Subject: Folding foot pump for our car accessories range

Hello,

We want to sell a foot-operated air pump with a pressure gauge and a hose, for drivers who top up car tyres at home or at the roadside. It should also serve motorcycles, bicycles and beach toys. We expect 200,000 a year. It is a cheap product, and price decides whether it gets on the shelf.

It lives in the car boot. Folded, and leaving out the hose and its connector, it must fit a space 270 mm long, 100 mm wide and 85 mm high, and stay shut by itself, even when it is folded straight after pumping. The whole pump should weigh no more than 1.2 kg. It may lie in the damp for months and must then work at once, in the rain if need be.

A 30 litre car tyre should go from 2.0 to 2.5 bar in at most 150 strokes. Up to 2.5 bar the foot should need no more than 300 N at the middle of the pedal, pressing straight down and at a brisk pace. The pedal must come up by itself. For bicycles the pump must reach 7 bar, and nothing may bend at that pressure. It must not slide about on tarmac or gravel.

The gauge should read up to 7 bar, in bar and psi, and show the tyre's own pressure between strokes. The hose should be at least 450 mm long.

The connector must fit the car valve (8V1 thread, 7.7 mm, 32 threads an inch) and stay on it without being held. We also need to fill slim bicycle valves (5V2 thread, 5.2 mm, 24 threads an inch, on a 6 mm stem with a 4 mm nut) and inflatables with openings of 5 to 11 mm. Whatever is needed for these must stay with the pump, because loose pieces get lost.

Processes and suppliers are your choice.

Kind regards

The designer's answer:

**What the tyre and the foot ask**

Raising 30 litres by 0.5 bar takes 15 litres of free air. In 150 strokes that is 100 cm³ delivered each time, at 2.5 bar. The foot may give 300 N, and the folded length limits the lever. These three set bore and stroke.

I take a bore of 52.6 mm and a stroke of 75 mm, which sweep 163 cm³. About 12.5 cm³ stays behind as dead space. At 2.5 bar a stroke delivers 163 − 2.5 × 12.5 = 132 cm³, so the tyre takes 114 strokes. With the same stroke, a 45 mm bore would need at least 155. A 60 mm bore would push back with 707 N at 2.5 bar, which is over 300 N at the pedal.

The piston force is 543 N at 2.5 bar and 1,520 N at 7 bar. The second figure sizes the frame.

**One barrel that swings**

An upright barrel with a plunger doesn't fold into 85 mm of height, since the barrel alone is 103 mm long. Two 55 mm barrels side by side are wider than 100 mm. Two thinner ones fit, but double the pistons, seals and end caps. So there is one barrel, lying between two rails and two lever arms.

The arms turn on a hinge pin at the rear. The piston rod is held by an anchor pin in the rails, 185 mm ahead of the hinge. The barrel's closed end hangs on a pin in the arms, 77 mm from the hinge, and the tread drives the barrel over the piston. With the barrel turned round, the gauge at its closed end would sit where the pedal comes down.

The pedal's middle is 207 mm from the hinge. For a tread square to the lever, the leverage lies between 2.7 and 3.9, and it is highest at the end of the stroke, where the pressure is. A vertical tread has less. On a quick stroke the air reaches 2.5 bar with about 27 mm to go, where the vertical leverage is 2.3: 543 / 2.3 = 236 N, or about 255 N with spring and friction.

**Frame and barrel**

Rails are S355 strip, 2.5 × 15 mm; arms are S355, 3 mm thick and about 20 mm deep at the barrel pin. At 7 bar a quick tread needs about 520 N square to the lever. Each arm then bends with 260 N × 138 mm at the barrel pin: 36 N m on 190 mm³, or 189 MPa.

The barrel is precision tube, 55 × 1.2 mm. A deep-drawn can would save a weld and some weight, but its bottom would be about as thin as its wall, and here the bottom carries the whole piston force. A separate 2.5 mm end plate does that, with a cross sleeve welded over it. The sleeve is free for 13 mm between weld and arm: 760 N × 13 mm / 42.6 mm³ = 230 MPa.

The sleeve sits 14 mm above the barrel's axis and the outlet 8 mm below it, so both find room on the plate. The price is a side load on the rod of about 200 N at 7 bar, which an acetal bush in the end cap takes.

**A ring that seals and lets air in**

A moulded cup seal could do both jobs, but it needs its own tool. I use a standard nitrile O-ring, 47 × 3.5 mm, in a groove 6.5 mm long. On the downstroke it sits against the rear flank and seals. On the upstroke it is dragged 3 mm forward over a cone, and air passes under it through a 0.8 mm gap and eight holes in the piston's disc.

The ring is squeezed by only 4%: 3.35 mm of room for a 3.5 mm cord. More squeeze seals more surely at low pressure, but the return spring must free the ring after months in the boot.

**Outlet and gauge**

A 5 mm rubber ball on a countersunk seat keeps the air in the hose. The gauge sits beyond it on a zinc tee, so between strokes it shows the tyre's pressure. It is a bought 53 mm unit, reading 0 to 7 bar and 0 to 100 psi, face up between the arms.

**Holding on to the valve**

A screwed connector holds well but loses air while it is undone. I use a thumb lever whose cam squeezes a rubber sleeve by 0.8 mm, so that it grips the valve's thread. A thread leaks along its helix, so an inner lip seals on the valve's end face. A peg opens the valve's core.

A cone nozzle, 4.2 mm at its tip, hangs on a chain for inflatables. The brass bicycle adapter snaps into a clip on the nozzle. Both have shanks the size of a car valve. The adapter comes off its clip for use and could then be lost, so a moulded tether ties it to the nozzle's ring. The tether's 9.8 mm eye is stretched over the adapter's 10.4 mm rim and lies loose in the waist behind it, so the adapter can turn on the valve.

**Return and latch**

A double torsion spring of 2.4 mm wire sits on the hinge pin. It gives about 2.9 N m folded and 1.1 N m with the lever up. I estimate 5 N to spare at the piston at the top.

A wire latch on the near rail hooks over the arm. Folded straight after a stroke at 7 bar, it bears about 420 N by estimate, so it is hard-drawn spring wire. Its knee lies about 5 mm beside the line of pull: 420 N × 5 mm / 1.36 mm³ = 1,540 MPa. That is close to the strength of such wire, so the knee may stay bent.

**Making 200,000 a year**

- Rails, arms and plates are stamped and powder coated. Holes keep at least a thickness from the edges and have play for paint.
- Pins are sawn or headed and riveted, which is cheaper than nuts and can't work loose.
- The end cap is drawn and its rim rolled into a groove in the barrel. The barrel's mouth has a lead-in for the ring and no holes to cut it.
- Pedal, piston, bush, thumb lever, nozzle and tether are moulded.
- Tee, chuck shell and insert are zinc die castings.
- Boss and adapter are turned.
- Gauge, hose, O-rings, ball, nuts, washers, chain and ring are bought.

**Order of assembly**

Weld end plate, boss and sleeve to the barrel, and the pedal plate to the arms; coat them. Rivet the piston to its rod, grease it, push it into the barrel and roll on the cap. Bolt the rod to the anchor pin. Crimp the hose on the loose tee and the loose chuck insert, then drop in the ball and screw in the tee. Build the chuck round its insert. Pin the barrel between the arms, add the spring, close the latch's eye in the near rail, and rivet the rails on their three pins. Stake the pedal, screw in the gauge, and hang on the nozzle, the adapter and its tether. Test for leaks.

**Check against the brief**

- Folded size: met as modelled, 238 × 89 × 74 mm. The stronger pedal and the relief valve have to keep within the 11 mm left in width and in height.
- Mass: met as modelled, 1.02 kg plus about 35 g of free hose. The relief valve and the stronger pedal with what carries it have to fit into the 145 g left.
- Strokes: met by calculation, 114.
- Foot force to 2.5 bar: to be tested. It is about 255 N by calculation, before the flow losses in hose and valve.
- 7 bar: met by calculation without the relief valve; the volume ratio of 14 leaves a margin for leakage. With it, to be tested on a bicycle tyre: a slim valve holds the air back, so the tee may blow off before the tyre is full.
- Nothing bends at 7 bar: to be tested, also at the higher pressure at which the relief valve passes a full stroke. The ends of the sleeve's weld may see 330 MPa at 7 bar, against a yield of 355, which they would reach at 7.5 bar.
- Pedal return, also after damp storage: to be tested, with the ring's seal at low pressure.
- Stays shut: to be tested straight after pumping, once the latch has thicker wire or a knee closer to the line of pull.
- Grip on the ground: to be tested. The rails end in feet bent outward.
- Gauge: met on car valves. On slim bicycle valves, which the peg isn't meant to open, the reading between strokes is to be tested.
- Hose: met, just over 500 mm free.
- Connector stays on: to be tested. I estimate 150 N of grip against about 45 N.
- Bicycle valves and inflatables: sizes met; sealing to be tested.
- Nothing loose: met when stowed, not yet shown in use. The bicycle adapter comes off its clip but stays on its tether, at the price of one more part. The rim overlaps the tether's eye by only 0.3 mm all round, so how hard a tug it bears is to be tested. If it slips off, the rim must be wider.
- Damp: to be tested. The bore is bare steel under grease.
- Price: not costed. That has to be done before release, with the relief valve and the stronger pedal included.

Two weak spots could hurt someone and can't stay. There is no relief valve, so treading against a shut valve can drive the gauge past its scale: a volume ratio of 14 allows 13 bar, which may burst it. The tee needs a relief valve that opens just above 7 bar and passes a full stroke. Its seat and spring have to be worked out together with the sleeve's weld, which may yield at 7.5 bar. The model below has neither this valve nor the stronger pedal yet, and both hold up its release. Pedal and plate are sized for a 520 N tread, not for a jump, yet a 100 kg driver weighs 981 N. They and what carries them have to be worked out and tested for such a driver stepping on hard, at some cost in mass.

A third weak spot stays open. The upstroke ends without a buffer, on the end cap, which is held by its rolled rim. How many such blows the rim bears has to be worked out and tested before release; if too few, a rubber buffer must go between piston and cap.

design.py (build123d, millimetres) builds the pieces and their assembly, and ends with product, the parts list, where each made piece names the folder of its shop programs. Part 1 of 2:

FILE: design.py
"""Single-cylinder foot pump with gauge, hose, thumb-lock chuck and adapters, folded and latched."""
from math import acos, asin, atan2, cos, degrees, dist, pi, radians, sin, sqrt, tan

from build123d import *


def at(start, rise, along, across=0):
    """The (x, z) that lies along a line which rises toward the pedal, and across above that line."""
    a = radians(rise)
    return start[0] - along * cos(a) + across * sin(a), start[1] + along * sin(a) + across * cos(a)


def bearing(start, end):
    """The rise of the line from start to end."""
    return degrees(atan2(end[1] - start[1], start[0] - end[0]))


def xz(point, y=0):
    return point[0], y, point[1]


def outline(corners):
    """A face through corners (u, v) or (u, v, radius)."""
    with BuildLine() as line:
        FilletPolyline([c[:2] for c in corners], radius=[c[2] if c[2:] else 0 for c in corners], close=True)
    return Face(line.wire())


def revolved(corners):
    """A body of revolution about z, through corners (r, z) or (r, z, radius)."""
    return Solid.revolve(Plane.XZ * outline(corners), 360, Axis.Z)


def bent_wire(path, d):
    with BuildPart() as wire:
        with BuildSketch(Plane(path @ 0, z_dir=path % 0)):
            Circle(d / 2)
        sweep(path=path)
    return wire.part


UP, DOWN = (Align.CENTER, Align.CENTER, Align.MIN), (Align.CENTER, Align.CENTER, Align.MAX)
DRILL_CONE = tan(radians(31))  # height of a 118 degree point, for each mm of radius
RATED_BAR, TYRE_BAR = 7, 2.5

# Base
STRIP, ARM_T, RAIL_Y, ARM_Y = 2.5, 3, 37, 33.5  # thickness and inner faces of rails and arms
RAIL_W, RAIL_RISE, RAIL_L, LEG_FALL, LEG_L = 15, 10, 179.5, 36, 55
HINGE = (0, RAIL_W / 2)
TIE, LATCH_HOLE, KNEE = (at(HINGE, RAIL_RISE, along) for along in (44, 144.5, RAIL_L))
ANCHOR = at(KNEE, -LEG_FALL, 7.5)
FOOT_R, FOOT_K, FOOT_ANGLE, FOOT_L = 2, 0.38, 45, 6
FOOT_Z = (FOOT_R + STRIP) * sin(radians(FOOT_ANGLE)) + FOOT_L * cos(radians(FOOT_ANGLE))  # where the foot's bend begins
FOOT_BEND = radians(FOOT_ANGLE) * (FOOT_R + FOOT_K * STRIP)  # its allowance
PIN_D, PIN_END, PIN_HEAD, HEAD_H, PLAY = 6, 4.5, 7.5, 1.2, 0.4
ANCHOR_D, ANCHOR_END, BLOCK, BLOCK_D = 10.5, 7.2, 13, 17
ANCHOR_FLOAT, ANCHOR_RIVET, SHIM_BORE, SHIM_D, SHIM_T = 0.25, 5.2, 5.3, 10, 1  # a step outside each rail takes a washer and the rivet
# The steps at each end of a pin, as (diameter, how far from the middle it ends)
PIN_STEPS = [(PIN_D, RAIL_Y), (PIN_END, RAIL_Y + STRIP)]
SHIM_Y = RAIL_Y + STRIP + ANCHOR_FLOAT
ANCHOR_STEPS = [(ANCHOR_D, RAIL_Y - ANCHOR_FLOAT), (ANCHOR_END, SHIM_Y), (ANCHOR_RIVET, SHIM_Y + SHIM_T)]
RAIL_HOLES = [(HINGE, PIN_END + 0.3), (TIE, PIN_END + 0.3), (LATCH_HOLE, 5), (ANCHOR, ANCHOR_END + PLAY)]
MITRE = RAIL_W / 2 * tan(radians(RAIL_RISE + LEG_FALL) / 2)
HEEL, TOE = at(KNEE, -LEG_FALL, 40, -RAIL_W / 2), at(KNEE, -LEG_FALL, LEG_L, RAIL_W / 2)
FOOT = [(x, FOOT_Z - FOOT_BEND - FOOT_L) for x in (TOE[0] + 4.5, HEEL[0] - 8.5)]
RAIL = [(*FOOT[0], 3), (*FOOT[1], 3), (*HEEL, 3), (*at(KNEE, -LEG_FALL, MITRE, -RAIL_W / 2), 20),
        (*at(HINGE, RAIL_RISE, -RAIL_W / 2, -RAIL_W / 2), RAIL_W / 2), (*at(HINGE, RAIL_RISE, -RAIL_W / 2, RAIL_W / 2), 2.5),
        (*at(KNEE, -LEG_FALL, -MITRE, RAIL_W / 2), 20 + RAIL_W), (*TOE, 1.5)]

# Lever and pedal
ARM_W, ARM_RISE, ARM_L, ARM_FALL, ARM_EYE = 18, 41, 94.5, 7, 6.5
TAIL_SLANT = 1.3  # keeps the arm's tail off the floor when the lever is up
ARM_R_TOP, ARM_R_UNDER = 121, 130  # the flatter underside deepens the arm at the barrel pin
CROWN = at(HINGE, ARM_RISE, ARM_L)
PIVOT, PIVOT_D, PIVOT_HEAD, PIVOT_RIM, PIVOT_DOME = at(HINGE, 37, 77), 4.7, 10, 0.6, 2  # the barrel pin
PEDAL_AT, PEDAL_L, PEDAL_W, PEDAL_EDGE, PEDAL_TOP, PEDAL_WALL = 131, 54, 89, 5.5, 8, 2
TREADS, TREAD_PITCH, TREAD_L = 14, 3.2, 78
SEAT, PLATE_L, PLATE_W, PLATE_T, PLATE_R = 2.5, 47, 82, 2, 3  # the plate under the pedal
STUDS, STUD_D, STUD_L, STUD_HOLE, STUD_HEAD, STUD_HEAD_H = (28, 24, 2, 3), 3.5, 6, 4, 6.5, 1.2
SEAT_START, SEAT_END = PEDAL_AT - PEDAL_L / 2 - 1, PEDAL_AT + PLATE_L / 2
ARM_HOLES = [(HINGE, PIN_D + PLAY), (PIVOT, PIVOT_D + PLAY)]
ARM_MITRE = ARM_W / 2 * tan(radians(ARM_RISE + ARM_FALL) / 2)
ARM = [(*at(HINGE, ARM_RISE, -ARM_EYE - TAIL_SLANT / 2, -ARM_EYE), ARM_EYE), (*at(HINGE, ARM_RISE, TAIL_SLANT - ARM_EYE, ARM_W / 2 + 1), 2.5)] + [
    (*at(CROWN, -ARM_FALL, along, across), r) for along, across, r in (
        (-ARM_MITRE, ARM_W / 2, ARM_R_TOP), (SEAT_START, ARM_W / 2, 1.5), (SEAT_START, SEAT, 1.5), (SEAT_END, SEAT, 1.5),
        (SEAT_END, -2, 1.5), (PEDAL_AT - 10, -ARM_W / 2, 10), (ARM_MITRE, -ARM_W / 2, ARM_R_UNDER))]

# Return spring: two coils joined by a loop that hooks over the tie rod
WIRE, WIRE_R, COIL_R, COIL_PITCH, COIL_TURNS, COIL_Y = 2.4, 4, 5.6, 2.7, 9, 6.2
LOOP_WRAP, HOOK_AT, HOOK_SAG, HOOK_Y, HOOK_L = 70, 58, 2.1, 39.9, 13
SPRING_FREE = -91  # degrees by which each coil unwinds when free: together 2.9 N m folded (1065 MPa) and 1.1 N m open

# Latch: its eye hangs in the rail's hole, its bar lies over the arm; hard-drawn wire bears the air that the last stroke leaves in the barrel
LATCH_D, EYE_R, LATCH_R, LATCH_KNEE, LATCH_BAR, LATCH_FALL, LATCH_OPEN = 2.4, 4.2, 4, 5.8, 10.4, 12, 130
EYE_ARC, LATCH_HOOK = 290, 3.3
EYE = at(LATCH_HOLE, -ARM_FALL, 0, 5.2)

# Cylinder; places along it are measured from the anchor pin
BARREL_D, BARREL_L, BARREL_T = 55, 103, 1.2  # cold-drawn precision tube
BORE = BARREL_D - 2 * BARREL_T
LEAD_D, LEAD_L = 54.2, 2.2  # leads the piston's ring in at 20 degrees
NOTCH_AT, NOTCH_W, NOTCH_DEPTH = 10, 1.3, 0.4  # the groove into which the cap's rim is rolled
END_PLATE_D, END_T, END_PROUD = BORE - 0.2, 2.5, 1  # it stands out of the tube, and the weld rounds the corner
SLEEVE_D, SLEEVE_T, SLEEVE_L, SLEEVE_UP = 8, 1.5, 2 * (ARM_Y - PLAY), 14
CAP_H, CAP_T, CAP_R, CAP_PLAY, CAP_SEAT = 13, 1, 2, 0.5, 2  # the play leaves room for both coats; the barrel's mouth seats in the cap's corner
CAP_D = BARREL_D + CAP_PLAY + 2 * CAP_T
VENTS, VENT_D, VENT_R = 4, 4, 15
BUSH_BORE, BUSH_D, BUSH_FLANGE, BUSH_IN, BUSH_HEAD, BUSH_OUT, CAP_HOLE = 8.25, 11.5, 15, 2.5, 13.5, 1.5, 11.6  # guides the rod
REACH = sqrt(dist(ANCHOR, PIVOT) ** 2 - SLEEVE_UP ** 2)
TILT = -bearing(PIVOT, ANCHOR) - degrees(atan2(SLEEVE_UP, REACH))
BARREL_END = REACH - SLEEVE_D / 2
CAP_Z = BARREL_END - END_PROUD - BARREL_L - CAP_SEAT
ROD_D, ROD_END, ROD_TIP, ROD_SEAT, ROD_THREAD = 8, 6, -16, 5.5, 11
ROD_SLOT, ROD_SLOT_L = 1, 1.6  # a screwdriver holds the rod while its nut is turned
COLLAR_D, COLLAR_H, ROD_HOLE, ROD_NECK, ROD_HEAD, ROD_HEAD_H = 14, 3, 6.2, 6.8, 10.5, 2
ANCHOR_SINK = ROD_END + BLOCK - 2 * ROD_SEAT  # seats the rod's shoulder
PISTON_Z, PISTON_D, PISTON_L, HUB_L, HUB_BORE, PISTON_RIBS = 108, BORE - 0.5, 22, 14, ROD_D + 0.2, 8
RING_BORE, RING_CORD, RING_FLOOR, GROOVE, GROOVE_CONE = 47, 3.5, 45.9, 6.5, 3.8  # a greased floating ring, squeezed 4%
ROD_CORD, GLAND_D, GLAND_L = 1.5, 10.4, 2.5  # the O-ring between rod and piston
GLAND_MOUTH, GLAND_LEAD, ROD_NOSE, ROD_LEAD = 11.1, 1, 7.6, 0.6  # piston and rod lead it in at under 20 degrees
DISC_D, DISC_T, DISC_BORE, DISC_HOLES, DISC_HOLE_D, DISC_HOLE_R = 51, 1, ROD_NECK + 0.1, 8, 3, 21.2

# Outlet; places are measured from the barrel's closed end, and all three threads are M10 x 1
THREAD, PITCH, PORT, NUT_AF, NUT_H = 10, 1, 3, 14, 3
BOSS_D, BOSS_L, BOSS_EDGE, BOSS_DOWN, BOSS_SPIGOT, BOSS_HOLE, BOSS_DRILL, BOSS_TAP = 15, 20, 0.4, 8, 8, 8.2, 16, 14.5
BALL_D, BALL_LIFT, SEAT_D, VALVE_WIRE, VALVE_COIL, VALVE_FREE = 5, 1.5, 5.2, 0.3, 4.2, 10.8  # a rubber ball in a 90 degree seat
TEE_AT, TEE_TIP, TEE_NOSE, TEE_THREAD, POCKET = 39, 6.5, 2, 19.5, 8  # the plain nose reaches past the boss's full thread
NECK_D, NECK_L, NECK_BORE, NECK_RING, NECK_CORD = 8.6, 2.5, 11, 8.5, 1.5  # the O-ring under the tee's lock nut
NECK_MOUTH, NECK_LEAD = 11.7, 0.6  # leads it in at 30 degrees
TEE_D, TEE_TOP, TEE_BARB, PORT_DRILL, PORT_TAP = 15, 10.5, 10.5, 10, 8.5
SEAT_TOP = BOSS_L - BOSS_DRILL - (THREAD - PITCH - SEAT_D) / 2 * DRILL_CONE
SEAT_TIP = SEAT_TOP - SEAT_D / 2
BALL_Z = SEAT_TIP + BALL_D / sqrt(2)
VALVE_Z = BALL_Z + sqrt(BALL_D ** 2 - (VALVE_COIL - 2 * VALVE_WIRE) ** 2) / 2
VALVE_L = TEE_TIP + POCKET - VALVE_Z
GAUGE_D, GAUGE_H, GAUGE_RIM, GAUGE_FLATS, STEM_L, STEM_H, DIAL_Z, DIAL_D = 53, 24, 3, 12, 8.5, 3.5, 18.5, 48.5
WASHER_OD, WASHER_T, WASHER_GAP = 14, 2, 1.6  # rubber under the gauge, squeezed by turning its case by hand
LENS_Z, LENS_T, ZERO, SWEEP = 22.2, 1.2, 138, 270  # 7 bar and 100 psi are given the same sweep

# Hose and chuck; mouth and seal take the 8V1 car valve
HOSE_D, HOSE_BORE, HOSE_END, BARB_L = 10, 5, 11.5, 11
BARB = [(4.5, -1.5), (4.5, 0), (2.6, 0), (2.6, 4), (3.1, 4), (2.6, 7.5), (3.1, 7.5), (2.4, BARB_L)]
FERRULE_D, FERRULE_L, FERRULE_T, FERRULE_R, FERRULE_HOLE, CRIMP_AF = 11.4, 11, 0.4, 1, 6.5, 9.6
SHELL_D, SHELL_L, SHELL_BULGE, SHELL_LIP, SHELL_MOUTH, SLOT_W, SLOT_Z = 15, 25, 17, 1.3, 8.2, 5.4, 7
SHELL_BORE, SHELL_TOP_BORE, MOUTH_LEAD, LUG, LUG_HOLE = 12.2, 13, 0.7, (8.8, 22.4), 2.6
SEAL_D, SEAL_TOP, SEAL_BORE, SEAL_L, SEAL_EDGE = 12.4, 11.4, 7.4, 5.6, 0.5  # 70 Shore A
SEAL_LIP, SEAL_LIP_BORE = 1.2, 5  # covers the end face of the 8V1 valve
INSERT_D, INSERT_FLAT, INSERT_Z, INSERT_TOP, BARB_Z, BARB_X, PEG_Z = 11.9, 5.4, 6.1, 14.8, 10.4, 9.3, 3.5
CAM_Z, CAM_TAIL, CAM_PIN, CAM_HEAD, CAM_HEAD_H, CAM_DIMPLE = 19.8, 4.2, 3, 4, 0.7, 1.8
HUB_D, HUB_W = 6, 10.4  # the lever's hub spreads its load along the pin
CAM = CAM_Z - INSERT_TOP
THUMB_L, THUMB_T, PAD_L, PAD_W, THUMB_OPEN = 37, 4.6, 14, 10, 102

# Adapters: both shanks have the size of the 8V1 car valve thread; the socket is a 5V2 bicycle valve thread
V8, V8_PITCH, V5, V5_PITCH, V5_CORE, RELIEF_D, RELIEF_L = 7.7, 0.794, 5.2, 1.058, 4.15, 6.6, 1.6
SHANK_L, CONE_L, CONE_D, CONE_TIP, CONE_STEP, TAB_T, TAB_X, TAB_HOLE = 10, 38, 12.4, 4.2, 22, 1.6, 9, 3
CLIP_X, CLIP_L, CLIP_ROOT, CLIP_WALL, CLIP_GAP = 12.4, 4.8, 2.8, 1.5, 8  # the fingers thicken toward their root
RIM_D, RIM_L, WAIST_D, WAIST_L, ADAPTER_L = 10.4, 1.8, 9.4, 6.6, 18.1  # the waist takes the clip and the tether's eye
TETHER_T, TETHER_W, TETHER_WALL, TETHER_BOW, TETHER_GAP = 1.2, 2, 1.2, 10, 0.25
ADAPTER_BORE, ADAPTER_TAP, ADAPTER_MOUTH, ADAPTER_LIP = 4.8, 8.5, 6.3, 0.8  # the mouth takes a Presta valve's 6 mm stem, the bore its 4 mm nut
GASKET_BORE, GASKET_CORD, GASKET_D, GASKET_L = 4.5, 1.5, 7.5, 1.85  # the O-ring and its groove; it seals at the valve's shoulder

# Chain and split ring
LINKS, LINK_L, LINK_W, LINK_WIRE = 5, 7.4, 4.3, 1
KEY_D = 12  # outer diameter
KEY_WIRE = 1.2  # wire width, across the ring
KEY_T = 0.9  # thickness of one turn
KEY_THICK = 1.84  # thickness of both turns
KEY_STEP = 40  # arc over which the wire steps across


def make_near_rail():
    """The lower corner of the strip's front end is bent outward as a foot that bites into the ground."""
    bend = Axis((0, -STRIP - FOOT_R, FOOT_Z), (1, 0, 0))
    with BuildPart() as flat:
        with BuildSketch(Plane.XZ):
            add(outline(RAIL))
            for centre, d in RAIL_HOLES:
                with Locations(centre):
                    Circle(d / 2, mode=Mode.SUBTRACT)
        extrude(amount=STRIP)
    foot = flat.part & Pos(TOE[0], 0, FOOT_Z + 1) * Box(80, 20, 20, align=DOWN)
    with BuildPart() as rail:
        add(flat.part)
        with Locations((TOE[0], 0, FOOT_Z)):
            Box(80, 20, 20, align=DOWN, mode=Mode.SUBTRACT)
        for part in (0, 0.25, 0.5, 0.75, 1):
            cut = foot.intersect(Plane.XY.offset(FOOT_Z - part * FOOT_BEND)).face()
            add((Pos(0, 0, part * FOOT_BEND) * cut).rotate(bend, -FOOT_ANGLE * part))
        loft()
        add((Pos(0, 0, FOOT_BEND) * foot).split(Plane.XY.offset(FOOT_Z), Keep.BOTTOM).rotate(bend, -FOOT_ANGLE))
    return rail.part


def make_far_rail():
    return make_near_rail().mirror(Plane.XZ)


def make_arm():
    with BuildPart() as arm:
        with BuildSketch(Plane.XZ):
            add(outline(ARM))
            for centre, d in ARM_HOLES:
                with Locations(centre):
                    Circle(d / 2, mode=Mode.SUBTRACT)
        extrude(amount=ARM_T / 2, both=True)
    return arm.part


def stepped_pin(steps, riveted=True):
    """A pin with the same steps at both ends, which are riveted over with a dimpled punch."""
    half = [(steps[0][0] / 2, steps[0][1])]
    for d, end in steps[1:]:
        half += [(d / 2, half[-1][1]), (d / 2, end)]
    half += [(PIN_HEAD / 2, end), (PIN_HEAD / 2, end + HEAD_H, 0.9), (2, end + HEAD_H), (0, end + 0.3)] if riveted else [(0, end)]
    return revolved([(r, -z, *rest) for r, z, *rest in reversed(half)] + half)


def make_cross_pin():
    with BuildPart() as pin:
        add(stepped_pin(PIN_STEPS))
    return pin.part


def make_anchor_pin(drilled=True):
    """The square block gives flat seats to the rod's shoulder and nut. The journals are longer than the rails are thick, so it rocks when riveted."""
    with BuildPart() as pin:
        Cylinder(BLOCK_D / 2, BLOCK)
        Box(BLOCK, BLOCK, BLOCK, mode=Mode.INTERSECT)
        add(stepped_pin(ANCHOR_STEPS))
        if drilled:
            with Locations(Plane.YZ.offset(BLOCK / 2)):
                CounterSinkHole(ROD_HOLE / 2, ANCHOR_SINK / 2, BLOCK, 90)
    return pin.part


def washer(bore, d, t):
    with BuildPart() as ring:
        Cylinder(d / 2, t, align=UP)
        Hole(bore / 2)
    return ring.part


def make_anchor_washer():
    return washer(SHIM_BORE, SHIM_D, SHIM_T)


def make_barrel_pin():
    grip, tail = 2 * (ARM_Y + ARM_T), PIVOT_D / 2 + 1.5
    with BuildPart() as pin:
        with BuildSketch(Plane.XZ):
            with BuildLine():
                Polyline((0, -PIVOT_DOME), (0, grip + 1.5), (tail - 0.8, grip + 1.5), (tail, grip + 0.7), (tail, grip),
                         (PIVOT_D / 2, grip), (PIVOT_D / 2, 0), (PIVOT_HEAD / 2, 0), (PIVOT_HEAD / 2, -PIVOT_RIM))
                TangentArc((0, -PIVOT_DOME), (PIVOT_HEAD / 2, -PIVOT_RIM), tangent=(1, 0))
            make_face()
        revolve(axis=Axis.Z)
    return pin.part


def make_pedal_plate():
    with BuildPart() as plate:
        with BuildSketch():
            RectangleRounded(PLATE_L, PLATE_W, PLATE_R)
            with GridLocations(*STUDS):
                Circle(STUD_HOLE / 2, mode=Mode.SUBTRACT)
        extrude(amount=PLATE_T)
    return plate.part


def crown(lift):
    """All that lies under the pedal's arched tread, raised by lift."""
    r = (PEDAL_L ** 2 / 4 + (PEDAL_TOP - PEDAL_EDGE) ** 2) / (2 * (PEDAL_TOP - PEDAL_EDGE))
    return Solid.make_cylinder(r + lift, 2 * PEDAL_W, Plane((0, -PEDAL_W, PEDAL_TOP - r), x_dir=(0, 0, -1), z_dir=(0, 1, 0)))


def make_pedal(stud_tail=0):
    """With stud_tail, the studs stand that far out of the plate, as they do before heat staking."""
    with BuildPart() as room:
        with BuildSketch():
            RectangleRounded(PEDAL_L - 2 * PEDAL_WALL - 1, PEDAL_W - 2 * PEDAL_WALL - 1, 1.5)
        extrude(amount=PEDAL_TOP, taper=2)
        add(crown(-PEDAL_WALL), mode=Mode.INTERSECT)
        with BuildSketch(Plane.XY.offset(PLATE_T)):  # ribs that bear on the plate
            with GridLocations(0, STUDS[1] / 2, 1, 7):
                Rectangle(PEDAL_L, 1.1)
            Rectangle(1.1, PEDAL_W)
        extrude(amount=PEDAL_TOP, taper=-1, mode=Mode.SUBTRACT)
    with BuildPart() as treads:
        with BuildSketch(Plane.XY.offset(PEDAL_WALL)):
            with GridLocations(TREAD_PITCH, 0, TREADS, 1):
                SlotOverall(TREAD_L, 1.2, rotation=90)
        extrude(amount=PEDAL_TOP)
        add(crown(0.9), mode=Mode.INTERSECT)
    with BuildPart() as pedal:
        with BuildSketch(Plane.XY.offset(PLAY)):
            RectangleRounded(PEDAL_L - 1, PEDAL_W - 1, 2.5)
        extrude(amount=PEDAL_TOP + 1, taper=2)
        add(crown(0), mode=Mode.INTERSECT)
        fillet(pedal.faces().sort_by(Axis.Z)[-1].edges(), 1.5)
        with BuildSketch(Plane.XY.offset(PLAY)):  # the rim
            RectangleRounded(PEDAL_L, PEDAL_W, 3)
        extrude(amount=2, taper=2)
        add(treads.part)
        add(room.part, mode=Mode.SUBTRACT)
        with Locations((0, 0, -stud_tail)), GridLocations(*STUDS):
            Cone(STUD_D / 2 - 0.012 * stud_tail, STUD_D / 2 + 0.012 * STUD_L, STUD_L + stud_tail, align=UP)
            if not stud_tail:
                Cylinder(STUD_HEAD / 2, STUD_HEAD_H, align=DOWN)
    return pedal.part

def spring_half():
    """The wire's centre line, from the middle of the loop to the tip of the far hook: leg, coil, leg."""
    wrap = (PIN_D + WIRE) / 2
    low = RAIL_RISE + degrees(asin((COIL_R + wrap) / dist(HINGE, TIE)))
    edge = bearing(ARM[0], ARM[-1])
    hook = at(ARM[0][:2], edge, HOOK_AT + ARM_EYE, -WIRE / 2 - HOOK_SAG)
    high = bearing(HINGE, hook) - degrees(asin(COIL_R / dist(HINGE, hook)))
    turns = COIL_TURNS + (180 + low - high) / 360
    outer = COIL_Y + turns * COIL_PITCH
    bow = at(TIE, low, wrap * tan(radians(LOOP_WRAP / 2)), wrap)
    loop = at(bow, low - LOOP_WRAP, 10)
    entry = xz(at(HINGE, low, 0, -COIL_R), COIL_Y)
    base_leg = FilletPolyline(xz(loop), xz(loop, COIL_Y), xz(bow, COIL_Y), entry, radius=[WIRE_R, wrap])
    coil = Plane(xz(HINGE, COIL_Y), x_dir=Vector(entry) - Vector(xz(HINGE, COIL_Y)), z_dir=(0, 1, 0)) * Helix(COIL_PITCH, turns * COIL_PITCH, COIL_R, lefthand=True)
    arm_leg = FilletPolyline(coil @ 1, xz(hook, outer), xz(hook, HOOK_Y), xz(at(hook, 0, 0, HOOK_L), HOOK_Y), radius=WIRE_R)
    return base_leg, coil, arm_leg


def make_return_spring():
    base_leg, coil, arm_leg = spring_half()
    turns = [coil.edge().trim(k / COIL_TURNS, (k + 1) / COIL_TURNS) for k in range(COIL_TURNS)]
    with BuildPart() as spring:
        add(bent_wire(Wire([*base_leg.edges(), *turns, *arm_leg.edges()]), WIRE))
        mirror(about=Plane.XZ)
    return spring.part

def latch_path(closed=True):
    """In its own plane, about the middle of the eye: x points inward, y upward. The arm pulls the falling bar past centre, behind its hook."""
    edge = (RAIL_Y + STRIP / 2 - ARM_Y, dist(EYE, CROWN) * sin(radians(bearing(EYE, CROWN) + ARM_FALL)) + ARM_W / 2)
    knee, hook = (at(edge, LATCH_FALL, along, LATCH_D / 2) for along in (LATCH_KNEE, LATCH_KNEE - LATCH_BAR))
    lean, arc = degrees(asin(EYE_R / dist((0, 0), knee)) + atan2(*knee)), EYE_ARC if closed else 180
    with BuildLine() as path:
        eye = CenterArc((0, 0), EYE_R, 180 - lean + arc, -arc)
        FilletPolyline(eye @ 1, knee, hook, (hook[0], hook[1] - LATCH_HOOK), radius=LATCH_R)
        if not closed:
            Line(eye @ 0 - (eye % 0) * EYE_R * radians(EYE_ARC - arc), eye @ 0)
    return path.wire()


def make_latch():
    return bent_wire(latch_path(), LATCH_D)


def cup(d, height, t, r):
    """A drawn cup with its bottom on z = 0; r is the inside radius."""
    return revolved([(0, 0), (d / 2, 0, r + t), (d / 2, height), (d / 2 - t, height), (d / 2 - t, t, r), (0, t)])


def make_barrel():
    """The mouth is at z = 0."""
    r, floor = BARREL_D / 2, BARREL_D / 2 - NOTCH_DEPTH
    with BuildPart() as barrel:
        add(revolved([(LEAD_D / 2, 0), (r, 0), (r, NOTCH_AT), (floor, NOTCH_AT), (floor, NOTCH_AT + NOTCH_W), (r, NOTCH_AT + NOTCH_W),
                      (r, BARREL_L), (BORE / 2, BARREL_L), (BORE / 2, LEAD_L)]))
    return barrel.part


def make_end_plate():
    with BuildPart() as plate:
        Cylinder(END_PLATE_D / 2, END_T, align=UP)
        with Locations((0, -BOSS_DOWN)):
            Hole(BOSS_HOLE / 2)
    return plate.part


def make_sleeve():
    with BuildPart() as sleeve:
        Cylinder(SLEEVE_D / 2, SLEEVE_L)
        Hole(SLEEVE_D / 2 - SLEEVE_T)
    return sleeve.part


def make_end_cap(rolled=True):
    """The rim is rolled all round into the barrel's groove."""
    r, inner, floor = CAP_D / 2, CAP_D / 2 - CAP_T, BARREL_D / 2 - NOTCH_DEPTH
    knee = CAP_H - (CAP_H - CAP_SEAT - NOTCH_AT) * (inner - floor) / NOTCH_DEPTH
    with BuildPart() as cap:
        add(revolved([(0, 0), (r, 0, CAP_R + CAP_T), (r, knee, 3), (floor + CAP_T, CAP_H), (floor, CAP_H), (inner, knee, 2), (inner, CAP_T, CAP_R), (0, CAP_T)])
            if rolled else cup(CAP_D, CAP_H, CAP_T, CAP_R))
        Hole(CAP_HOLE / 2)
        with PolarLocations(VENT_R, VENTS, 45):
            Hole(VENT_D / 2)
    return cap.part


def make_rod_bush(staked=True):
    """The flange lies inside the cap, and the tail is heat staked outside it."""
    r, bore, top = BUSH_D / 2, BUSH_BORE / 2, CAP_T + BUSH_IN
    tail = BUSH_OUT * (BUSH_HEAD ** 2 - BUSH_BORE ** 2) / (BUSH_D ** 2 - BUSH_BORE ** 2)
    end = [(bore, -BUSH_OUT), (BUSH_HEAD / 2, -BUSH_OUT, 0.5), (BUSH_HEAD / 2, 0), (r, 0)] if staked else [(bore, -tail), (r - 0.05, -tail, 0.3)]
    with BuildPart() as bush:
        add(revolved([*end, (r, CAP_T), (BUSH_FLANGE / 2, CAP_T), (BUSH_FLANGE / 2 - 0.05, top - 1, 0.4), (r, top - 1, 0.4), (r - 0.05, top), (bore, top, 0.3)]))
    return bush.part


def rod_profile():
    """The rod from its M6 tip to the step on which the piston's disc is riveted, so that the plastic hub isn't crushed."""
    r, end, seat = ROD_D / 2, ROD_END / 2, PISTON_Z - HUB_L
    return [(0, ROD_TIP), (end - 0.7, ROD_TIP), (end, ROD_TIP + 0.7), (end, ROD_SEAT), (r, ROD_SEAT + r - end), (r, seat - COLLAR_H),
            (COLLAR_D / 2, seat - COLLAR_H), (COLLAR_D / 2, seat), (r, seat), (r, PISTON_Z - ROD_LEAD), (ROD_NOSE / 2, PISTON_Z), (ROD_NECK / 2, PISTON_Z)]


def rod_slot():
    return Pos(0, 0, ROD_TIP) * Solid.make_box(ROD_D, ROD_SLOT, ROD_SLOT_L, Plane((-ROD_D / 2, -ROD_SLOT / 2, 0)))


def make_piston_rod():
    z = PISTON_Z + DISC_T
    with BuildPart() as rod:
        add(revolved([*rod_profile(), (ROD_NECK / 2, z), (ROD_HEAD / 2, z), (ROD_HEAD / 2, z + ROD_HEAD_H, 1.5), (0, z + ROD_HEAD_H)]))
        add(rod_slot(), mode=Mode.SUBTRACT)
    return rod.part


def piston_room():
    """The inside of the piston, to the middle of its wall."""
    r, floor = PISTON_D / 2 - 1, RING_FLOOR / 2
    return revolved([(0, -GLAND_L), (floor - 2.5, -GLAND_L), (floor - 1.5, -GROOVE - 1), (r, -GROOVE - 1), (r, -PISTON_L), (0, -PISTON_L)])


def make_piston():
    """The air presses the ring against the bore and the groove's rear flank; over the cone it lets air in."""
    r, floor = PISTON_D / 2, RING_FLOOR / 2
    with BuildPart() as piston:
        with BuildSketch(Plane.XY.offset(-HUB_L + 0.5)):
            with PolarLocations(15.5, PISTON_RIBS):
                Rectangle(19.5, 1.5)
        extrude(amount=HUB_L - 2, taper=-1)
        add(piston_room(), mode=Mode.INTERSECT)
        add(revolved([(HUB_BORE / 2, -GLAND_L), (GLAND_D / 2, -GLAND_L), (GLAND_D / 2, -GLAND_LEAD), (GLAND_MOUTH / 2, 0), (floor - 3, 0),
                      (floor, -GROOVE_CONE), (floor, -GROOVE), (r - 0.2, -GROOVE), (r, -PISTON_L), (r - 2, -PISTON_L),
                      (r - 2.4, -GROOVE - 2.4, 0.6), (floor - 2.6, -GROOVE - 2.4), (floor - 3.2, -2.6, 1.5), (7.1, -2.6, 1), (6.9, -HUB_L), (HUB_BORE / 2 + 0.15, -HUB_L)]))
    return piston.part


def make_piston_disc():
    with BuildPart() as disc:
        Cylinder(DISC_D / 2, DISC_T, align=UP)
        Hole(DISC_BORE / 2)
        with PolarLocations(DISC_HOLE_R, DISC_HOLES):
            Hole(DISC_HOLE_D / 2)
    return disc.part


def o_ring(bore, cord):
    with BuildPart() as ring:
        Torus((bore + cord) / 2, cord / 2)
    return ring.part


def make_piston_ring():
    return o_ring(RING_BORE, RING_CORD)


def make_rod_seal():
    return o_ring(ROD_D, ROD_CORD)


def make_tee_seal():
    return o_ring(NECK_RING, NECK_CORD)


def make_boss():
    """The O-ring's bore ends in a cone that starts the thread. The ball's seat is countersunk between the tap drill's cone and the port."""
    r, core = BOSS_D / 2, (THREAD - PITCH) / 2
    with BuildPart() as boss:
        add(revolved([(PORT / 2, -END_T), (BOSS_SPIGOT / 2, -END_T), (BOSS_SPIGOT / 2, 0), (r, 0), (r, BOSS_L - BOSS_EDGE), (r - BOSS_EDGE, BOSS_L),
                      (NECK_MOUTH / 2, BOSS_L), (NECK_BORE / 2, BOSS_L - NECK_LEAD), (NECK_BORE / 2, BOSS_L - NECK_L), (THREAD / 2, BOSS_L - NECK_L - (NECK_BORE - THREAD) / 2 * DRILL_CONE),
                      (THREAD / 2, BOSS_L - BOSS_TAP), (core, BOSS_L - BOSS_TAP), (core, BOSS_L - BOSS_DRILL), (SEAT_D / 2, SEAT_TOP), (PORT / 2, SEAT_TIP + PORT / 2)]))
    return boss.part


def make_ball():
    with BuildPart() as ball:
        Sphere(BALL_D / 2)
    return ball.part


def make_valve_spring():
    with BuildPart() as spring:
        Cylinder(VALVE_COIL / 2, VALVE_L, align=UP)
        Hole(VALVE_COIL / 2 - VALVE_WIRE)
    return spring.part


def barb(z):
    """The profile of a hose barb whose collar ends at z."""
    return [(r, z + h) for r, h in BARB] + [(0, z + BARB_L)]


def tee_passages():
    """The ball's pocket with its passage, and the barb's bore."""
    tip, end = TEE_TIP - TEE_AT, TEE_BARB + BARB_L
    return (revolved([(0, tip), (3.15, tip), (2.85, tip + POCKET, 0.3), (1.6, tip + POCKET), (1.2, -2.5), (0, -2.5)]),
            revolved([(0, 2.5), (1.1, 2.5), (1.55, end), (0, end)]))


def make_tee(machined=True):
    """Air runs along z from the ball to the barb; the gauge's port looks along y."""
    tip, r, core, floor = TEE_TIP - TEE_AT, THREAD / 2, (THREAD - PITCH) / 2, TEE_TOP - PORT_DRILL
    with BuildPart() as tee:
        add(revolved([(0, tip), (4.2, tip), (4.2, tip + TEE_NOSE), (r, tip + TEE_NOSE + 0.8), (r, tip + TEE_THREAD), (4.2, tip + TEE_THREAD + 0.8), (4.2, 0), (4.5, 0), *barb(TEE_BARB)]))
        with Locations(Rot(-90, 0, 0)):
            add(revolved([(0, -5.5), (TEE_D / 2 - 0.2, -5.5, 2), (TEE_D / 2, 0), (TEE_D / 2 - 0.3, TEE_TOP), (0, TEE_TOP)]))
            add(revolved([(0, -3), (3.7, -3, 1), (4.15, TEE_TOP), (0, TEE_TOP)]), mode=Mode.SUBTRACT)
            if machined:
                add(revolved([(0, floor - core * DRILL_CONE), (core, floor), (core, TEE_TOP - PORT_TAP), (r, TEE_TOP - PORT_TAP), (r, TEE_TOP), (0, TEE_TOP)]), mode=Mode.SUBTRACT)
        add(tee_passages(), mode=Mode.SUBTRACT)
        if machined:
            neck = BOSS_L - TEE_AT
            add(revolved([(NECK_D / 2, neck), (NECK_D / 2, neck - NECK_L), (r + 1, neck - NECK_L), (r + 1, neck)]), mode=Mode.SUBTRACT)
    return tee.part


def nut(af, height, thread):
    with BuildPart() as body:
        with BuildSketch():
            RegularPolygon(af / 2, 6, major_radius=False)
        extrude(amount=height)
        add(revolved([(thread / 2, 0), (af / 2, 0), (0.58 * af, 0.05 * af), (0.58 * af, height - 0.05 * af), (af / 2, height), (thread / 2, height)]), mode=Mode.INTERSECT)
    return body.part


def make_tee_nut():
    return nut(NUT_AF, NUT_H, THREAD)


def make_rod_nut():
    with BuildPart() as lock_nut:
        add(nut(10, 5.2, ROD_END))
        add(revolved([(3, 5.2), (4.7, 5.2), (4.7, 7, 0.7), (3, 7)]))
    return lock_nut.part


def make_gauge_washer():
    return washer(THREAD, WASHER_OD, WASHER_T)


def make_gauge_stem():
    with BuildPart() as stem:
        with BuildSketch():
            RegularPolygon(7, 6, major_radius=False)
        extrude(amount=STEM_H)
        add(revolved([(1, -STEM_L), (THREAD / 2 - 0.6, -STEM_L), (THREAD / 2, 0.6 - STEM_L), (THREAD / 2, 0), (1, 0)]))
    return stem.part


def make_gauge_case():
    r, dial, seam = GAUGE_D / 2, DIAL_D / 2, GAUGE_H - GAUGE_RIM
    with BuildPart() as case:
        add(revolved([(0, 0), (r, 0, 0.7), (r, seam - 0.3), (r - 0.5, seam), (r, seam + 0.3), (r, GAUGE_H, 0.7), (dial, GAUGE_H), (dial, LENS_Z + LENS_T), (dial + 0.5, LENS_Z + LENS_T), (dial + 0.5, LENS_Z),
                      (dial, LENS_Z), (dial, DIAL_Z), (0, DIAL_Z)]))
        with PolarLocations(r, GAUGE_FLATS, 15):  # the grip
            Box(1.8, 7.5, seam, align=UP, mode=Mode.SUBTRACT)
    return case.part


def make_gauge_dial():
    with BuildPart() as dial:
        Cylinder(DIAL_D / 2, 0.5, align=UP)
        with BuildSketch(Plane.XY.offset(0.5)):
            for radius, length, width, count in ((12.2, 2.2, 0.25, 71), (11.7, 3.2, 0.4, 8), (15.2, 1.4, 0.25, 51), (15.8, 2.6, 0.4, 11)):
                with PolarLocations(radius, count, ZERO, -SWEEP, endpoint=True):
                    Rectangle(length, width)
            for radius in (13.3, 14.5):
                with BuildLine():
                    CenterArc((0, 0), radius, ZERO, -SWEEP)
                trace(line_width=0.25)
        extrude(amount=-0.3, mode=Mode.SUBTRACT)
        with Locations((0, 0, 0.5)):
            with Locations((-11, 2.6), (-11, -2.6)):  # the movement's screws
                Cylinder(1.5, 0.5, align=UP)
                with Locations((0, 0, 0.5)):
                    Box(2, 0.4, 0.6, mode=Mode.SUBTRACT)
                    Box(0.4, 2, 0.6, mode=Mode.SUBTRACT)
            with Locations(Rot(0, 0, ZERO) * Pos(16.5, 0.9)):  # the pointer's stop
                Cylinder(0.5, 1.6, align=UP)
            Cylinder(0.6, 0.8, align=UP)
    return dial.part


def make_gauge_pointer():
    with BuildPart() as pointer:
        with BuildSketch():
            Polygon((-7, -0.9), (17.5, -0.35), (17.5, 0.35), (-7, 0.9), align=None)
        extrude(amount=0.6)
        Cylinder(3.8, 1.4, align=UP)
        fillet(pointer.edges().group_by(Axis.Z)[-1], 0.7)
    return pointer.part


def make_gauge_lens():
    with BuildPart() as lens:
        Cylinder(DIAL_D / 2 + 0.5, LENS_T, align=UP)
    return lens.part


def make_hose_end():
    """What the ferrule crimps on the barb; the hose's free length is the cable."""
    with BuildPart() as hose:
        add(revolved([(HOSE_BORE / 2, FERRULE_T), (HOSE_D / 2, FERRULE_T, 0.8), (HOSE_D / 2, HOSE_END), (HOSE_BORE / 2, HOSE_END)]))
    return hose.part


def make_ferrule(crimped=True):
    with BuildPart() as ferrule:
        add(cup(FERRULE_D, FERRULE_L, FERRULE_T, FERRULE_R))
        if crimped:  # eight jaws press flats into it
            for wall, mode in ((FERRULE_T, Mode.ADD), (0, Mode.SUBTRACT)):
                with BuildPart(mode=Mode.PRIVATE) as jaws:
                    for z, af in ((1.5, FERRULE_D - 2 * FERRULE_T + 0.1), (3.5, CRIMP_AF), (FERRULE_L, CRIMP_AF)):
                        with BuildSketch(Plane.XY.offset(z)):
                            RegularPolygon(af / 2 + wall, 8, major_radius=False, rotation=22.5)
                    loft(ruled=True)
                    Cylinder(FERRULE_D / 2 - FERRULE_T + wall, FERRULE_L, align=UP, mode=Mode.INTERSECT)
                if wall:
                    split(bisect_by=Plane.XY.offset(1.5), keep=Keep.BOTTOM)
                add(jaws.part, mode=mode)
        Hole(FERRULE_HOLE / 2)
    return ferrule.part


def shell_core():
    """The shell's bore, and the slot for barb and thumb lever."""
    top = SHELL_L + 25
    with BuildPart() as core:
        with BuildSketch(Plane.YZ):
            add(outline([(-SLOT_W / 2, SLOT_Z, 2.5), (SLOT_W / 2, SLOT_Z, 2.5), (SLOT_W / 2 + 0.7, top), (-SLOT_W / 2 - 0.7, top)]))
        extrude(amount=SHELL_BULGE / 2 + 2, dir=(-1, 0, 0))
        add(revolved([(0, MOUTH_LEAD), (SHELL_MOUTH / 2, MOUTH_LEAD), (SHELL_MOUTH / 2 + 0.05, SHELL_LIP), (SHELL_BORE / 2, SHELL_LIP, 0.4), (SHELL_TOP_BORE / 2, SHELL_L), (SHELL_TOP_BORE / 2 + 0.4, top), (0, top)]))
    return core.part


def shell_mouth():
    """The funnel that finds the valve."""
    return Solid.make_cone(SHELL_MOUTH / 2 + MOUTH_LEAD, SHELL_MOUTH / 2, MOUTH_LEAD)


def make_chuck_shell():
    r = SHELL_D / 2
    with BuildPart() as shell:
        add(revolved([(0, 0), (SHELL_BULGE / 2, 0, 2), (SHELL_BULGE / 2, 3.6, 1.5), (r, 4.8, 1), (r, SHELL_L, 0.4), (0, SHELL_L)]))
        with BuildSketch(Plane.XZ):  # the chain's eye
            with Locations((LUG[0] - 2, LUG[1])):
                SlotCenterToCenter(4, LUG_HOLE + 2.4)
            with Locations(LUG):
                Circle(LUG_HOLE / 2, mode=Mode.SUBTRACT)
        extrude(amount=0.6, both=True)
        add([shell_core(), shell_mouth()], mode=Mode.SUBTRACT)
        with Locations(Plane.XZ.shift_origin((0, 0, CAM_Z))):
            Hole(CAM_PIN / 2 + 0.08)
    return shell.part


def make_chuck_seal():
    """Squeezed by the cam, it fills the shell and grips the valve's thread; its lip seals on the valve's end face, and the air presses it on."""
    with BuildPart() as seal:
        Cone(SEAL_D / 2, SEAL_TOP / 2, SEAL_L, align=UP)
        Cylinder(SEAL_BORE / 2, SEAL_L - SEAL_LIP, align=UP, mode=Mode.SUBTRACT)
        fillet(seal.edges().filter_by(GeomType.CIRCLE).group_by(Axis.Z)[1], SEAL_EDGE)
        Hole(SEAL_LIP_BORE / 2)
        chamfer(seal.edges().filter_by(GeomType.CIRCLE).group_by(Axis.Z)[0], SEAL_EDGE)
    return seal.part


def insert_passage():
    tip = BARB_X + BARB_L
    return Pos(0, 0, BARB_Z) * Rot(0, -90, 0) * revolved([(0, 2.5), (1.2, 2.5), (1.4, tip), (0, tip)])


def make_chuck_insert():
    """The peg opens the tyre valve's core; air comes down round it."""
    r, roof = INSERT_D / 2, INSERT_TOP - 2.4
    with BuildPart() as insert:
        add(revolved([(0, PEG_Z), (1.1, PEG_Z, 0.4), (1.3, roof, 0.5), (3.35, roof, 0.5), (3.5, INSERT_Z), (r - 0.08, INSERT_Z, 0.3), (r, BARB_Z),
                      (r - 0.08, INSERT_TOP, 0.4), (0, INSERT_TOP)]))
        split(bisect_by=Plane.YZ.offset(INSERT_FLAT), keep=Keep.BOTTOM)  # keeps the gate off the shell
        with Locations(Pos(0, 0, BARB_Z) * Rot(0, -90, 0)):
            add(revolved([(0, 4), (2.5, 4), (2.5, BARB_X + BARB[0][1]), *barb(BARB_X)]))
        add(insert_passage(), mode=Mode.SUBTRACT)
    return insert.part

def make_thumb_lever():
    """The cam passes its corner and rests on a flat, open and shut."""
    with BuildPart() as pad:
        with BuildSketch(Plane.XZ):
            with Locations((PAD_L / 2 - THUMB_L, 1.6)):
                RectangleRounded(PAD_L + 1, 3.2, 0.6)
        extrude(amount=PAD_W / 2, both=True, taper=1.5)
    with BuildPart() as lever:
        with BuildSketch(Plane.XZ):
            add(outline([(CAM_TAIL, -CAM, 3.4), (CAM_TAIL, CAM, 3), (-4, CAM, 10), (PAD_L - THUMB_L - 3, 3), (PAD_L - THUMB_L - 3, 0.1), (-6, -3.7, 2), (-3.5, -CAM, 1)]))
        extrude(amount=THUMB_T / 2, both=True)
        with BuildSketch(Plane.XZ):
            Circle(HUB_D / 2)
        extrude(amount=HUB_W / 2, both=True, taper=1)
        with Locations(Plane.XZ):
            Hole(CAM_PIN / 2 + 0.1)
        with BuildSketch(Plane.XY):
            with Locations((PAD_L / 2 - THUMB_L, 0)):
                RectangleRounded(PAD_L, PAD_W, 3.5)
        add(extrude(amount=4, both=True, mode=Mode.PRIVATE) & pad.part)
    return lever.part


def make_lever_pin():
    half = [(CAM_PIN / 2, SHELL_D / 2), (CAM_HEAD / 2, SHELL_D / 2), (CAM_HEAD / 2, SHELL_D / 2 + CAM_HEAD_H, 0.6),
            (CAM_DIMPLE / 2, SHELL_D / 2 + CAM_HEAD_H), (0, SHELL_D / 2)]
    with BuildPart() as pin:
        add(revolved([(r, -z, *rest) for r, z, *rest in reversed(half)] + half))
    return pin.part

def make_nozzle():
    ridges = [(r, k * V8_PITCH - SHANK_L + z) for k in range(1, 11) for r, z in ((V8 / 2, 0), (V8 / 2, 0.15), (V8 / 2 - 0.22, 0.47))]
    with BuildPart() as nozzle:
        add(revolved([(2.5, -SHANK_L), (V8 / 2 - 0.4, -SHANK_L), *ridges, (V8 / 2, -1), (V8 / 2, 0), (CONE_D / 2, 0), (CONE_D / 2 - 0.3, 13, 95), (CONE_TIP / 2, CONE_L, 0.6),
                      (1.25, CONE_L), (1.1, CONE_STEP), (2.1, CONE_STEP - 3)]))
        with BuildSketch():  # the tab that hangs on the ring
            add(outline([(4, -3.8), (TAB_X + 2.8, -2.7, 2.4), (TAB_X + 2.8, 2.7, 2.4), (4, 3.8)]))
            with Locations((TAB_X, 0)):
                Circle(TAB_HOLE / 2, mode=Mode.SUBTRACT)
        extrude(amount=TAB_T)
        with BuildSketch():  # the clip for the adapter
            with Locations((-6, 0)):
                Rectangle(4, 4)
            with Locations((-CLIP_X, 0)):
                Ellipse(WAIST_D / 2 + CLIP_ROOT, WAIST_D / 2 + CLIP_WALL)
                Circle(WAIST_D / 2 + 0.05, mode=Mode.SUBTRACT)
            add(outline([(-CLIP_X, -CLIP_GAP / 2), (-CLIP_X, CLIP_GAP / 2), (-CLIP_X - 2.9, CLIP_GAP / 2), (-CLIP_X - 8, 7), (-CLIP_X - 8, -7), (-CLIP_X - 2.9, -CLIP_GAP / 2)]), mode=Mode.SUBTRACT)
        extrude(amount=CLIP_L, taper=0.5)
    return nozzle.part


def make_adapter():
    """Both rims are knurled."""
    rim, waist, neck, flank = RIM_D / 2, WAIST_D / 2, 2 * RIM_L + WAIST_L, ADAPTER_LIP + GASKET_L
    with BuildPart() as adapter:
        add(revolved([(ADAPTER_MOUTH / 2, 0), (rim, 0), (rim, RIM_L), (waist, RIM_L), (waist, RIM_L + WAIST_L), (rim, RIM_L + WAIST_L), (rim, neck), (RELIEF_D / 2, neck),
                      (RELIEF_D / 2, neck + RELIEF_L), (V8 / 2, neck + RELIEF_L), (V8 / 2, ADAPTER_L - 0.5), (V8 / 2 - 0.5, ADAPTER_L), (ADAPTER_BORE / 2, ADAPTER_L),
                      (ADAPTER_BORE / 2, ADAPTER_TAP), (V5 / 2, ADAPTER_TAP), (V5 / 2, flank), (GASKET_D / 2, flank), (GASKET_D / 2, ADAPTER_LIP), (ADAPTER_MOUTH / 2, ADAPTER_LIP)]))
    return adapter.part


def make_adapter_gasket():
    return o_ring(GASKET_BORE, GASKET_CORD)


def make_tether():
    """The wide eye lies loose in the adapter's waist, the small one hangs on the ring; the bow between them clears the nozzle's shank."""
    eyes = ((-CLIP_X, WAIST_D + PLAY), (TAB_X, TAB_HOLE))
    with BuildPart() as tether:
        with BuildSketch():
            with BuildLine():
                ThreePointArc((-CLIP_X, 0), ((TAB_X - CLIP_X) / 2, TETHER_BOW), (TAB_X, 0))
            trace(line_width=TETHER_W)
            for x, d in eyes:
                with Locations((x, 0)):
                    Circle(d / 2 + TETHER_WALL)
            for x, d in eyes:
                with Locations((x, 0)):
                    Circle(d / 2, mode=Mode.SUBTRACT)
        extrude(amount=TETHER_T)
    return tether.part


def make_chain():
    """Twisted links, each turned a quarter turn from end to end."""
    points = []
    for k in range(17):
        c, s = cos(pi / 2 + (k - 8) * 0.39), sin(pi / 2 + (k - 8) * 0.39)
        twist, across = pi / 4 * sin(pi / 2 * c), LINK_W / 2 * s * (1.25 - 0.25 * s * s)
        points.append((LINK_L / 2 * c, across * cos(twist), across * sin(twist)))
    link = bent_wire(Spline(points), LINK_WIRE).solid()
    return Part([Pos(LINK_L / 2 + k * (LINK_L - LINK_WIRE - 0.15), 0, 0) * Rot(10 * k - 22, 0, 0) * link for k in range(LINKS)])


def make_key_ring():
    mean = (KEY_D - KEY_WIRE) / 2
    with BuildPart() as ring:
        for turn, start in ((0, KEY_STEP / 2 + 2), (1, KEY_STEP / 2)):
            with BuildSketch(Plane.XZ.rotated((0, 0, start))):
                with Locations((mean, KEY_T / 2 + turn * (KEY_THICK - KEY_T))):
                    RectangleRounded(KEY_WIRE, KEY_T, 0.3 * KEY_T)
            revolve(axis=Axis.Z, revolution_arc=358 - KEY_STEP)
        for k in range(7):  # the wire steps from the lower turn up to the upper one
            rise = (k / 6) ** 2 * (3 - k / 3)
            with BuildSketch(Plane.XZ.rotated((0, 0, (k / 6 - 0.5) * KEY_STEP))):
                with Locations((mean, KEY_T / 2 + rise * (KEY_THICK - KEY_T))):
                    RectangleRounded(KEY_WIRE, KEY_T, 0.3 * KEY_T)
        loft()
    return ring.part


def lever_angle(reach):
    """How far the lever stands open when the barrel pin lies that far along the cylinder from the anchor."""
    a, b = dist(HINGE, ANCHOR), dist(HINGE, PIVOT)
    return degrees(acos((a * a + b * b - reach ** 2 - SLEEVE_UP ** 2) / (2 * a * b))) - bearing(HINGE, PIVOT) + bearing(HINGE, ANCHOR)


STROKE = PISTON_Z - PISTON_L - CAP_Z - CAP_T  # from latched until the piston meets the cap
OPEN = lever_angle(REACH + STROKE)
UNDERSIDE = dist(HINGE, CROWN) * sin(radians(ARM_RISE + ARM_FALL)) - ARM_W / 2  # of the arm's front, from the hinge
SHUT = bearing(HINGE, ANCHOR) + ARM_FALL - degrees(asin((UNDERSIDE - ANCHOR_D / 2) / dist(HINGE, ANCHOR)))  # the arms land on the anchor pin

if __name__ == "__main__":
    def across(point, y=0):
        return Pos(xz(point, y)) * Rot(-90, 0, 0)

    def spot(place, *point):
        return list((place * Pos(*point)).position)

    def way(place, *direction):
        return list((Rot(place.orientation) * Pos(*direction)).position)

    rod = Location(Plane(xz(ANCHOR), x_dir=(0, 1, 0), z_dir=(cos(radians(TILT)), 0, sin(radians(TILT)))))
    piston, barrel = rod * Pos(0, 0, PISTON_Z), rod * Pos(0, 0, BARREL_END)
    boss = barrel * Pos(0, -BOSS_DOWN, 0)
    tee = boss * Pos(0, 0, TEE_AT)
    gauge = tee * Pos(0, TEE_TOP + WASHER_GAP + STEM_H, 0) * Rot(-90, 0, -90)
    pedal = Pos(xz(at(CROWN, -ARM_FALL, PEDAL_AT, SEAT))) * Rot(0, -ARM_FALL, 0)
    latch = Pos(xz(EYE, -RAIL_Y - STRIP / 2)) * Rot(0, -ARM_FALL, 0) * Rot(90, 90, 0)
    chuck = Pos(-220.5, -96, SHELL_BULGE / 2) * Rot(0, 0, -31) * Rot(-90, 0, 0)
    nozzle = Pos(-175.3, -101, CONE_D / 2) * Rot(0, 0, 51.5) * Rot(90, 0, 0)
    adapter = nozzle * Pos(-CLIP_X, 0, CLIP_L + 0.1 - WAIST_L - RIM_L)
    hose_ends = [tee * Pos(0, 0, TEE_BARB), chuck * Pos(-BARB_X, 0, BARB_Z) * Rot(0, -90, 0)]
    ring = nozzle * Pos(TAB_X, 0, 0.3) * Rot(0, 0, -15) * Pos((KEY_D - KEY_WIRE) / 2, 0, 0) * Rot(90, 0, 0)
    eye = Vector(spot(chuck, LUG[0] + 0.2, 0, LUG[1]))
    chain = Location(Plane(eye, x_dir=ring.position - eye, z_dir=(ring.position - eye).cross(Vector(0, 1, 0))))
    arm, pin, shim, ferrule, hose_end = make_arm(), make_cross_pin(), make_anchor_washer(), make_ferrule(), make_hose_end()

    assembly = Compound(children=[
        Pos(0, -RAIL_Y, 0) * make_near_rail(),  # Near rail-1
        Pos(0, RAIL_Y, 0) * make_far_rail(),  # Far rail-1
        *[across(point) * pin for point in (HINGE, TIE)],  # Cross pin
        *[Pos(0, side * (ARM_Y + ARM_T / 2), 0) * arm for side in (-1, 1)],  # Arm
        pedal * make_pedal_plate(),  # Pedal plate-1
        pedal * make_pedal(),  # Pedal-1
        Location() * make_return_spring(),  # Return spring-1
        latch * make_latch(),  # Latch-1
        across(PIVOT, -ARM_Y - ARM_T) * make_barrel_pin(),  # Barrel pin-1
        rod * Pos(0, 0, CAP_Z + CAP_SEAT) * make_barrel(),  # Barrel-1
        barrel * Pos(0, 0, -END_T) * make_end_plate(),  # End plate-1
        across(PIVOT) * make_sleeve(),  # Sleeve-1
        boss * make_boss(),  # Boss-1
        rod * Pos(0, 0, CAP_Z) * make_end_cap(),  # End cap-1
        rod * Pos(0, 0, CAP_Z) * make_rod_bush(),  # Rod bush-1
        rod * Rot(0, -90, 0) * make_anchor_pin(),  # Anchor pin-1
        *[across(ANCHOR, y) * shim for y in (-SHIM_Y - SHIM_T, SHIM_Y)],  # Anchor washer
        rod * make_piston_rod(),  # Piston rod-1
        rod * Pos(0, 0, -BLOCK / 2) * Rot(180, 0, 0) * make_rod_nut(),  # Rod nut-1
        piston * make_piston(),  # Piston-1
        piston * Pos(0, 0, ROD_CORD / 2 - GLAND_L) * make_rod_seal(),  # Rod seal-1
        piston * make_piston_disc(),  # Piston disc-1
        piston * Pos(0, 0, RING_CORD / 2 - GROOVE) * make_piston_ring(),  # Piston ring-1
        boss * Pos(0, 0, BALL_Z) * make_ball(),  # Check ball-1
        boss * Pos(0, 0, VALVE_Z) * make_valve_spring(),  # Valve spring-1
        tee * make_tee(),  # Tee-1
        boss * Pos(0, 0, BOSS_L - NECK_L / 2) * make_tee_seal(),  # Tee seal-1
        boss * Pos(0, 0, BOSS_L) * Rot(0, 0, 30) * make_tee_nut(),  # Tee nut-1
        gauge * Pos(0, 0, -STEM_H - (WASHER_GAP + WASHER_T) / 2) * make_gauge_washer(),  # Gauge washer-1
        gauge * Pos(0, 0, -STEM_H) * make_gauge_stem(),  # Gauge stem-1
        gauge * make_gauge_case(),  # Gauge case-1
        gauge * Pos(0, 0, DIAL_Z) * make_gauge_dial(),  # Gauge dial-1
        gauge * Pos(0, 0, DIAL_Z + 1.3) * Rot(0, 0, ZERO) * make_gauge_pointer(),  # Gauge pointer-1
        gauge * Pos(0, 0, LENS_Z) * make_gauge_lens(),  # Gauge lens-1
        *[end * hose_end for end in hose_ends],  # Hose end
        *[end * ferrule for end in hose_ends],  # Ferrule
        chuck * make_chuck_shell(),  # Chuck shell-1
        chuck * Pos(0, 0, SHELL_LIP) * make_chuck_seal(),  # Chuck seal-1
        chuck * make_chuck_insert(),  # Chuck insert-1
        chuck * Pos(0, 0, CAM_Z) * make_thumb_lever(),  # Thumb lever-1
        chuck * across((0, CAM_Z)) * make_lever_pin(),  # Lever pin-1
        chain * make_chain(),  # Chain-1
        ring * Pos(0, 0, -KEY_THICK / 2) * make_key_ring(),  # Key ring-1
        nozzle * make_nozzle(),  # Nozzle-1
        adapter * make_adapter(),  # Adapter-1
        adapter * Pos(0, 0, ADAPTER_LIP + GASKET_L / 2) * make_adapter_gasket(),  # Adapter gasket-1
        nozzle * Pos(0, 0, -TETHER_T - TETHER_GAP) * make_tether(),  # Tether-1
    ])

    def made(name, material, finish, **more):
        return {name: {"folder": name.lower().replace(" ", "_"), "material": material, "finish": finish, **more}}

    def thread(male, d, pitch, start, end):
        return {"male": male, "d": d, "pitch": pitch, "from": start, "to": end}

    def put(copy, direction, travel):
        return {"put": [copy], "from": direction, "travel": travel}

    blue, bright, black = "#1a56b0 paint", "zinc steel", "black plastic"
    gauge_unit = "back-entry pressure gauge 53, 0 to 7 bar, M10 x 1"
    axis, up, chuck_axis = way(rod, 0, 0, 1), way(rod, 0, 1, 0), way(chuck, 0, 0, 1)

    back, outward, chamber = way(rod, 0, 0, -1), way(chuck, -1, 0, 0), spot(barrel, 0, VENT_R, -END_T - 2)
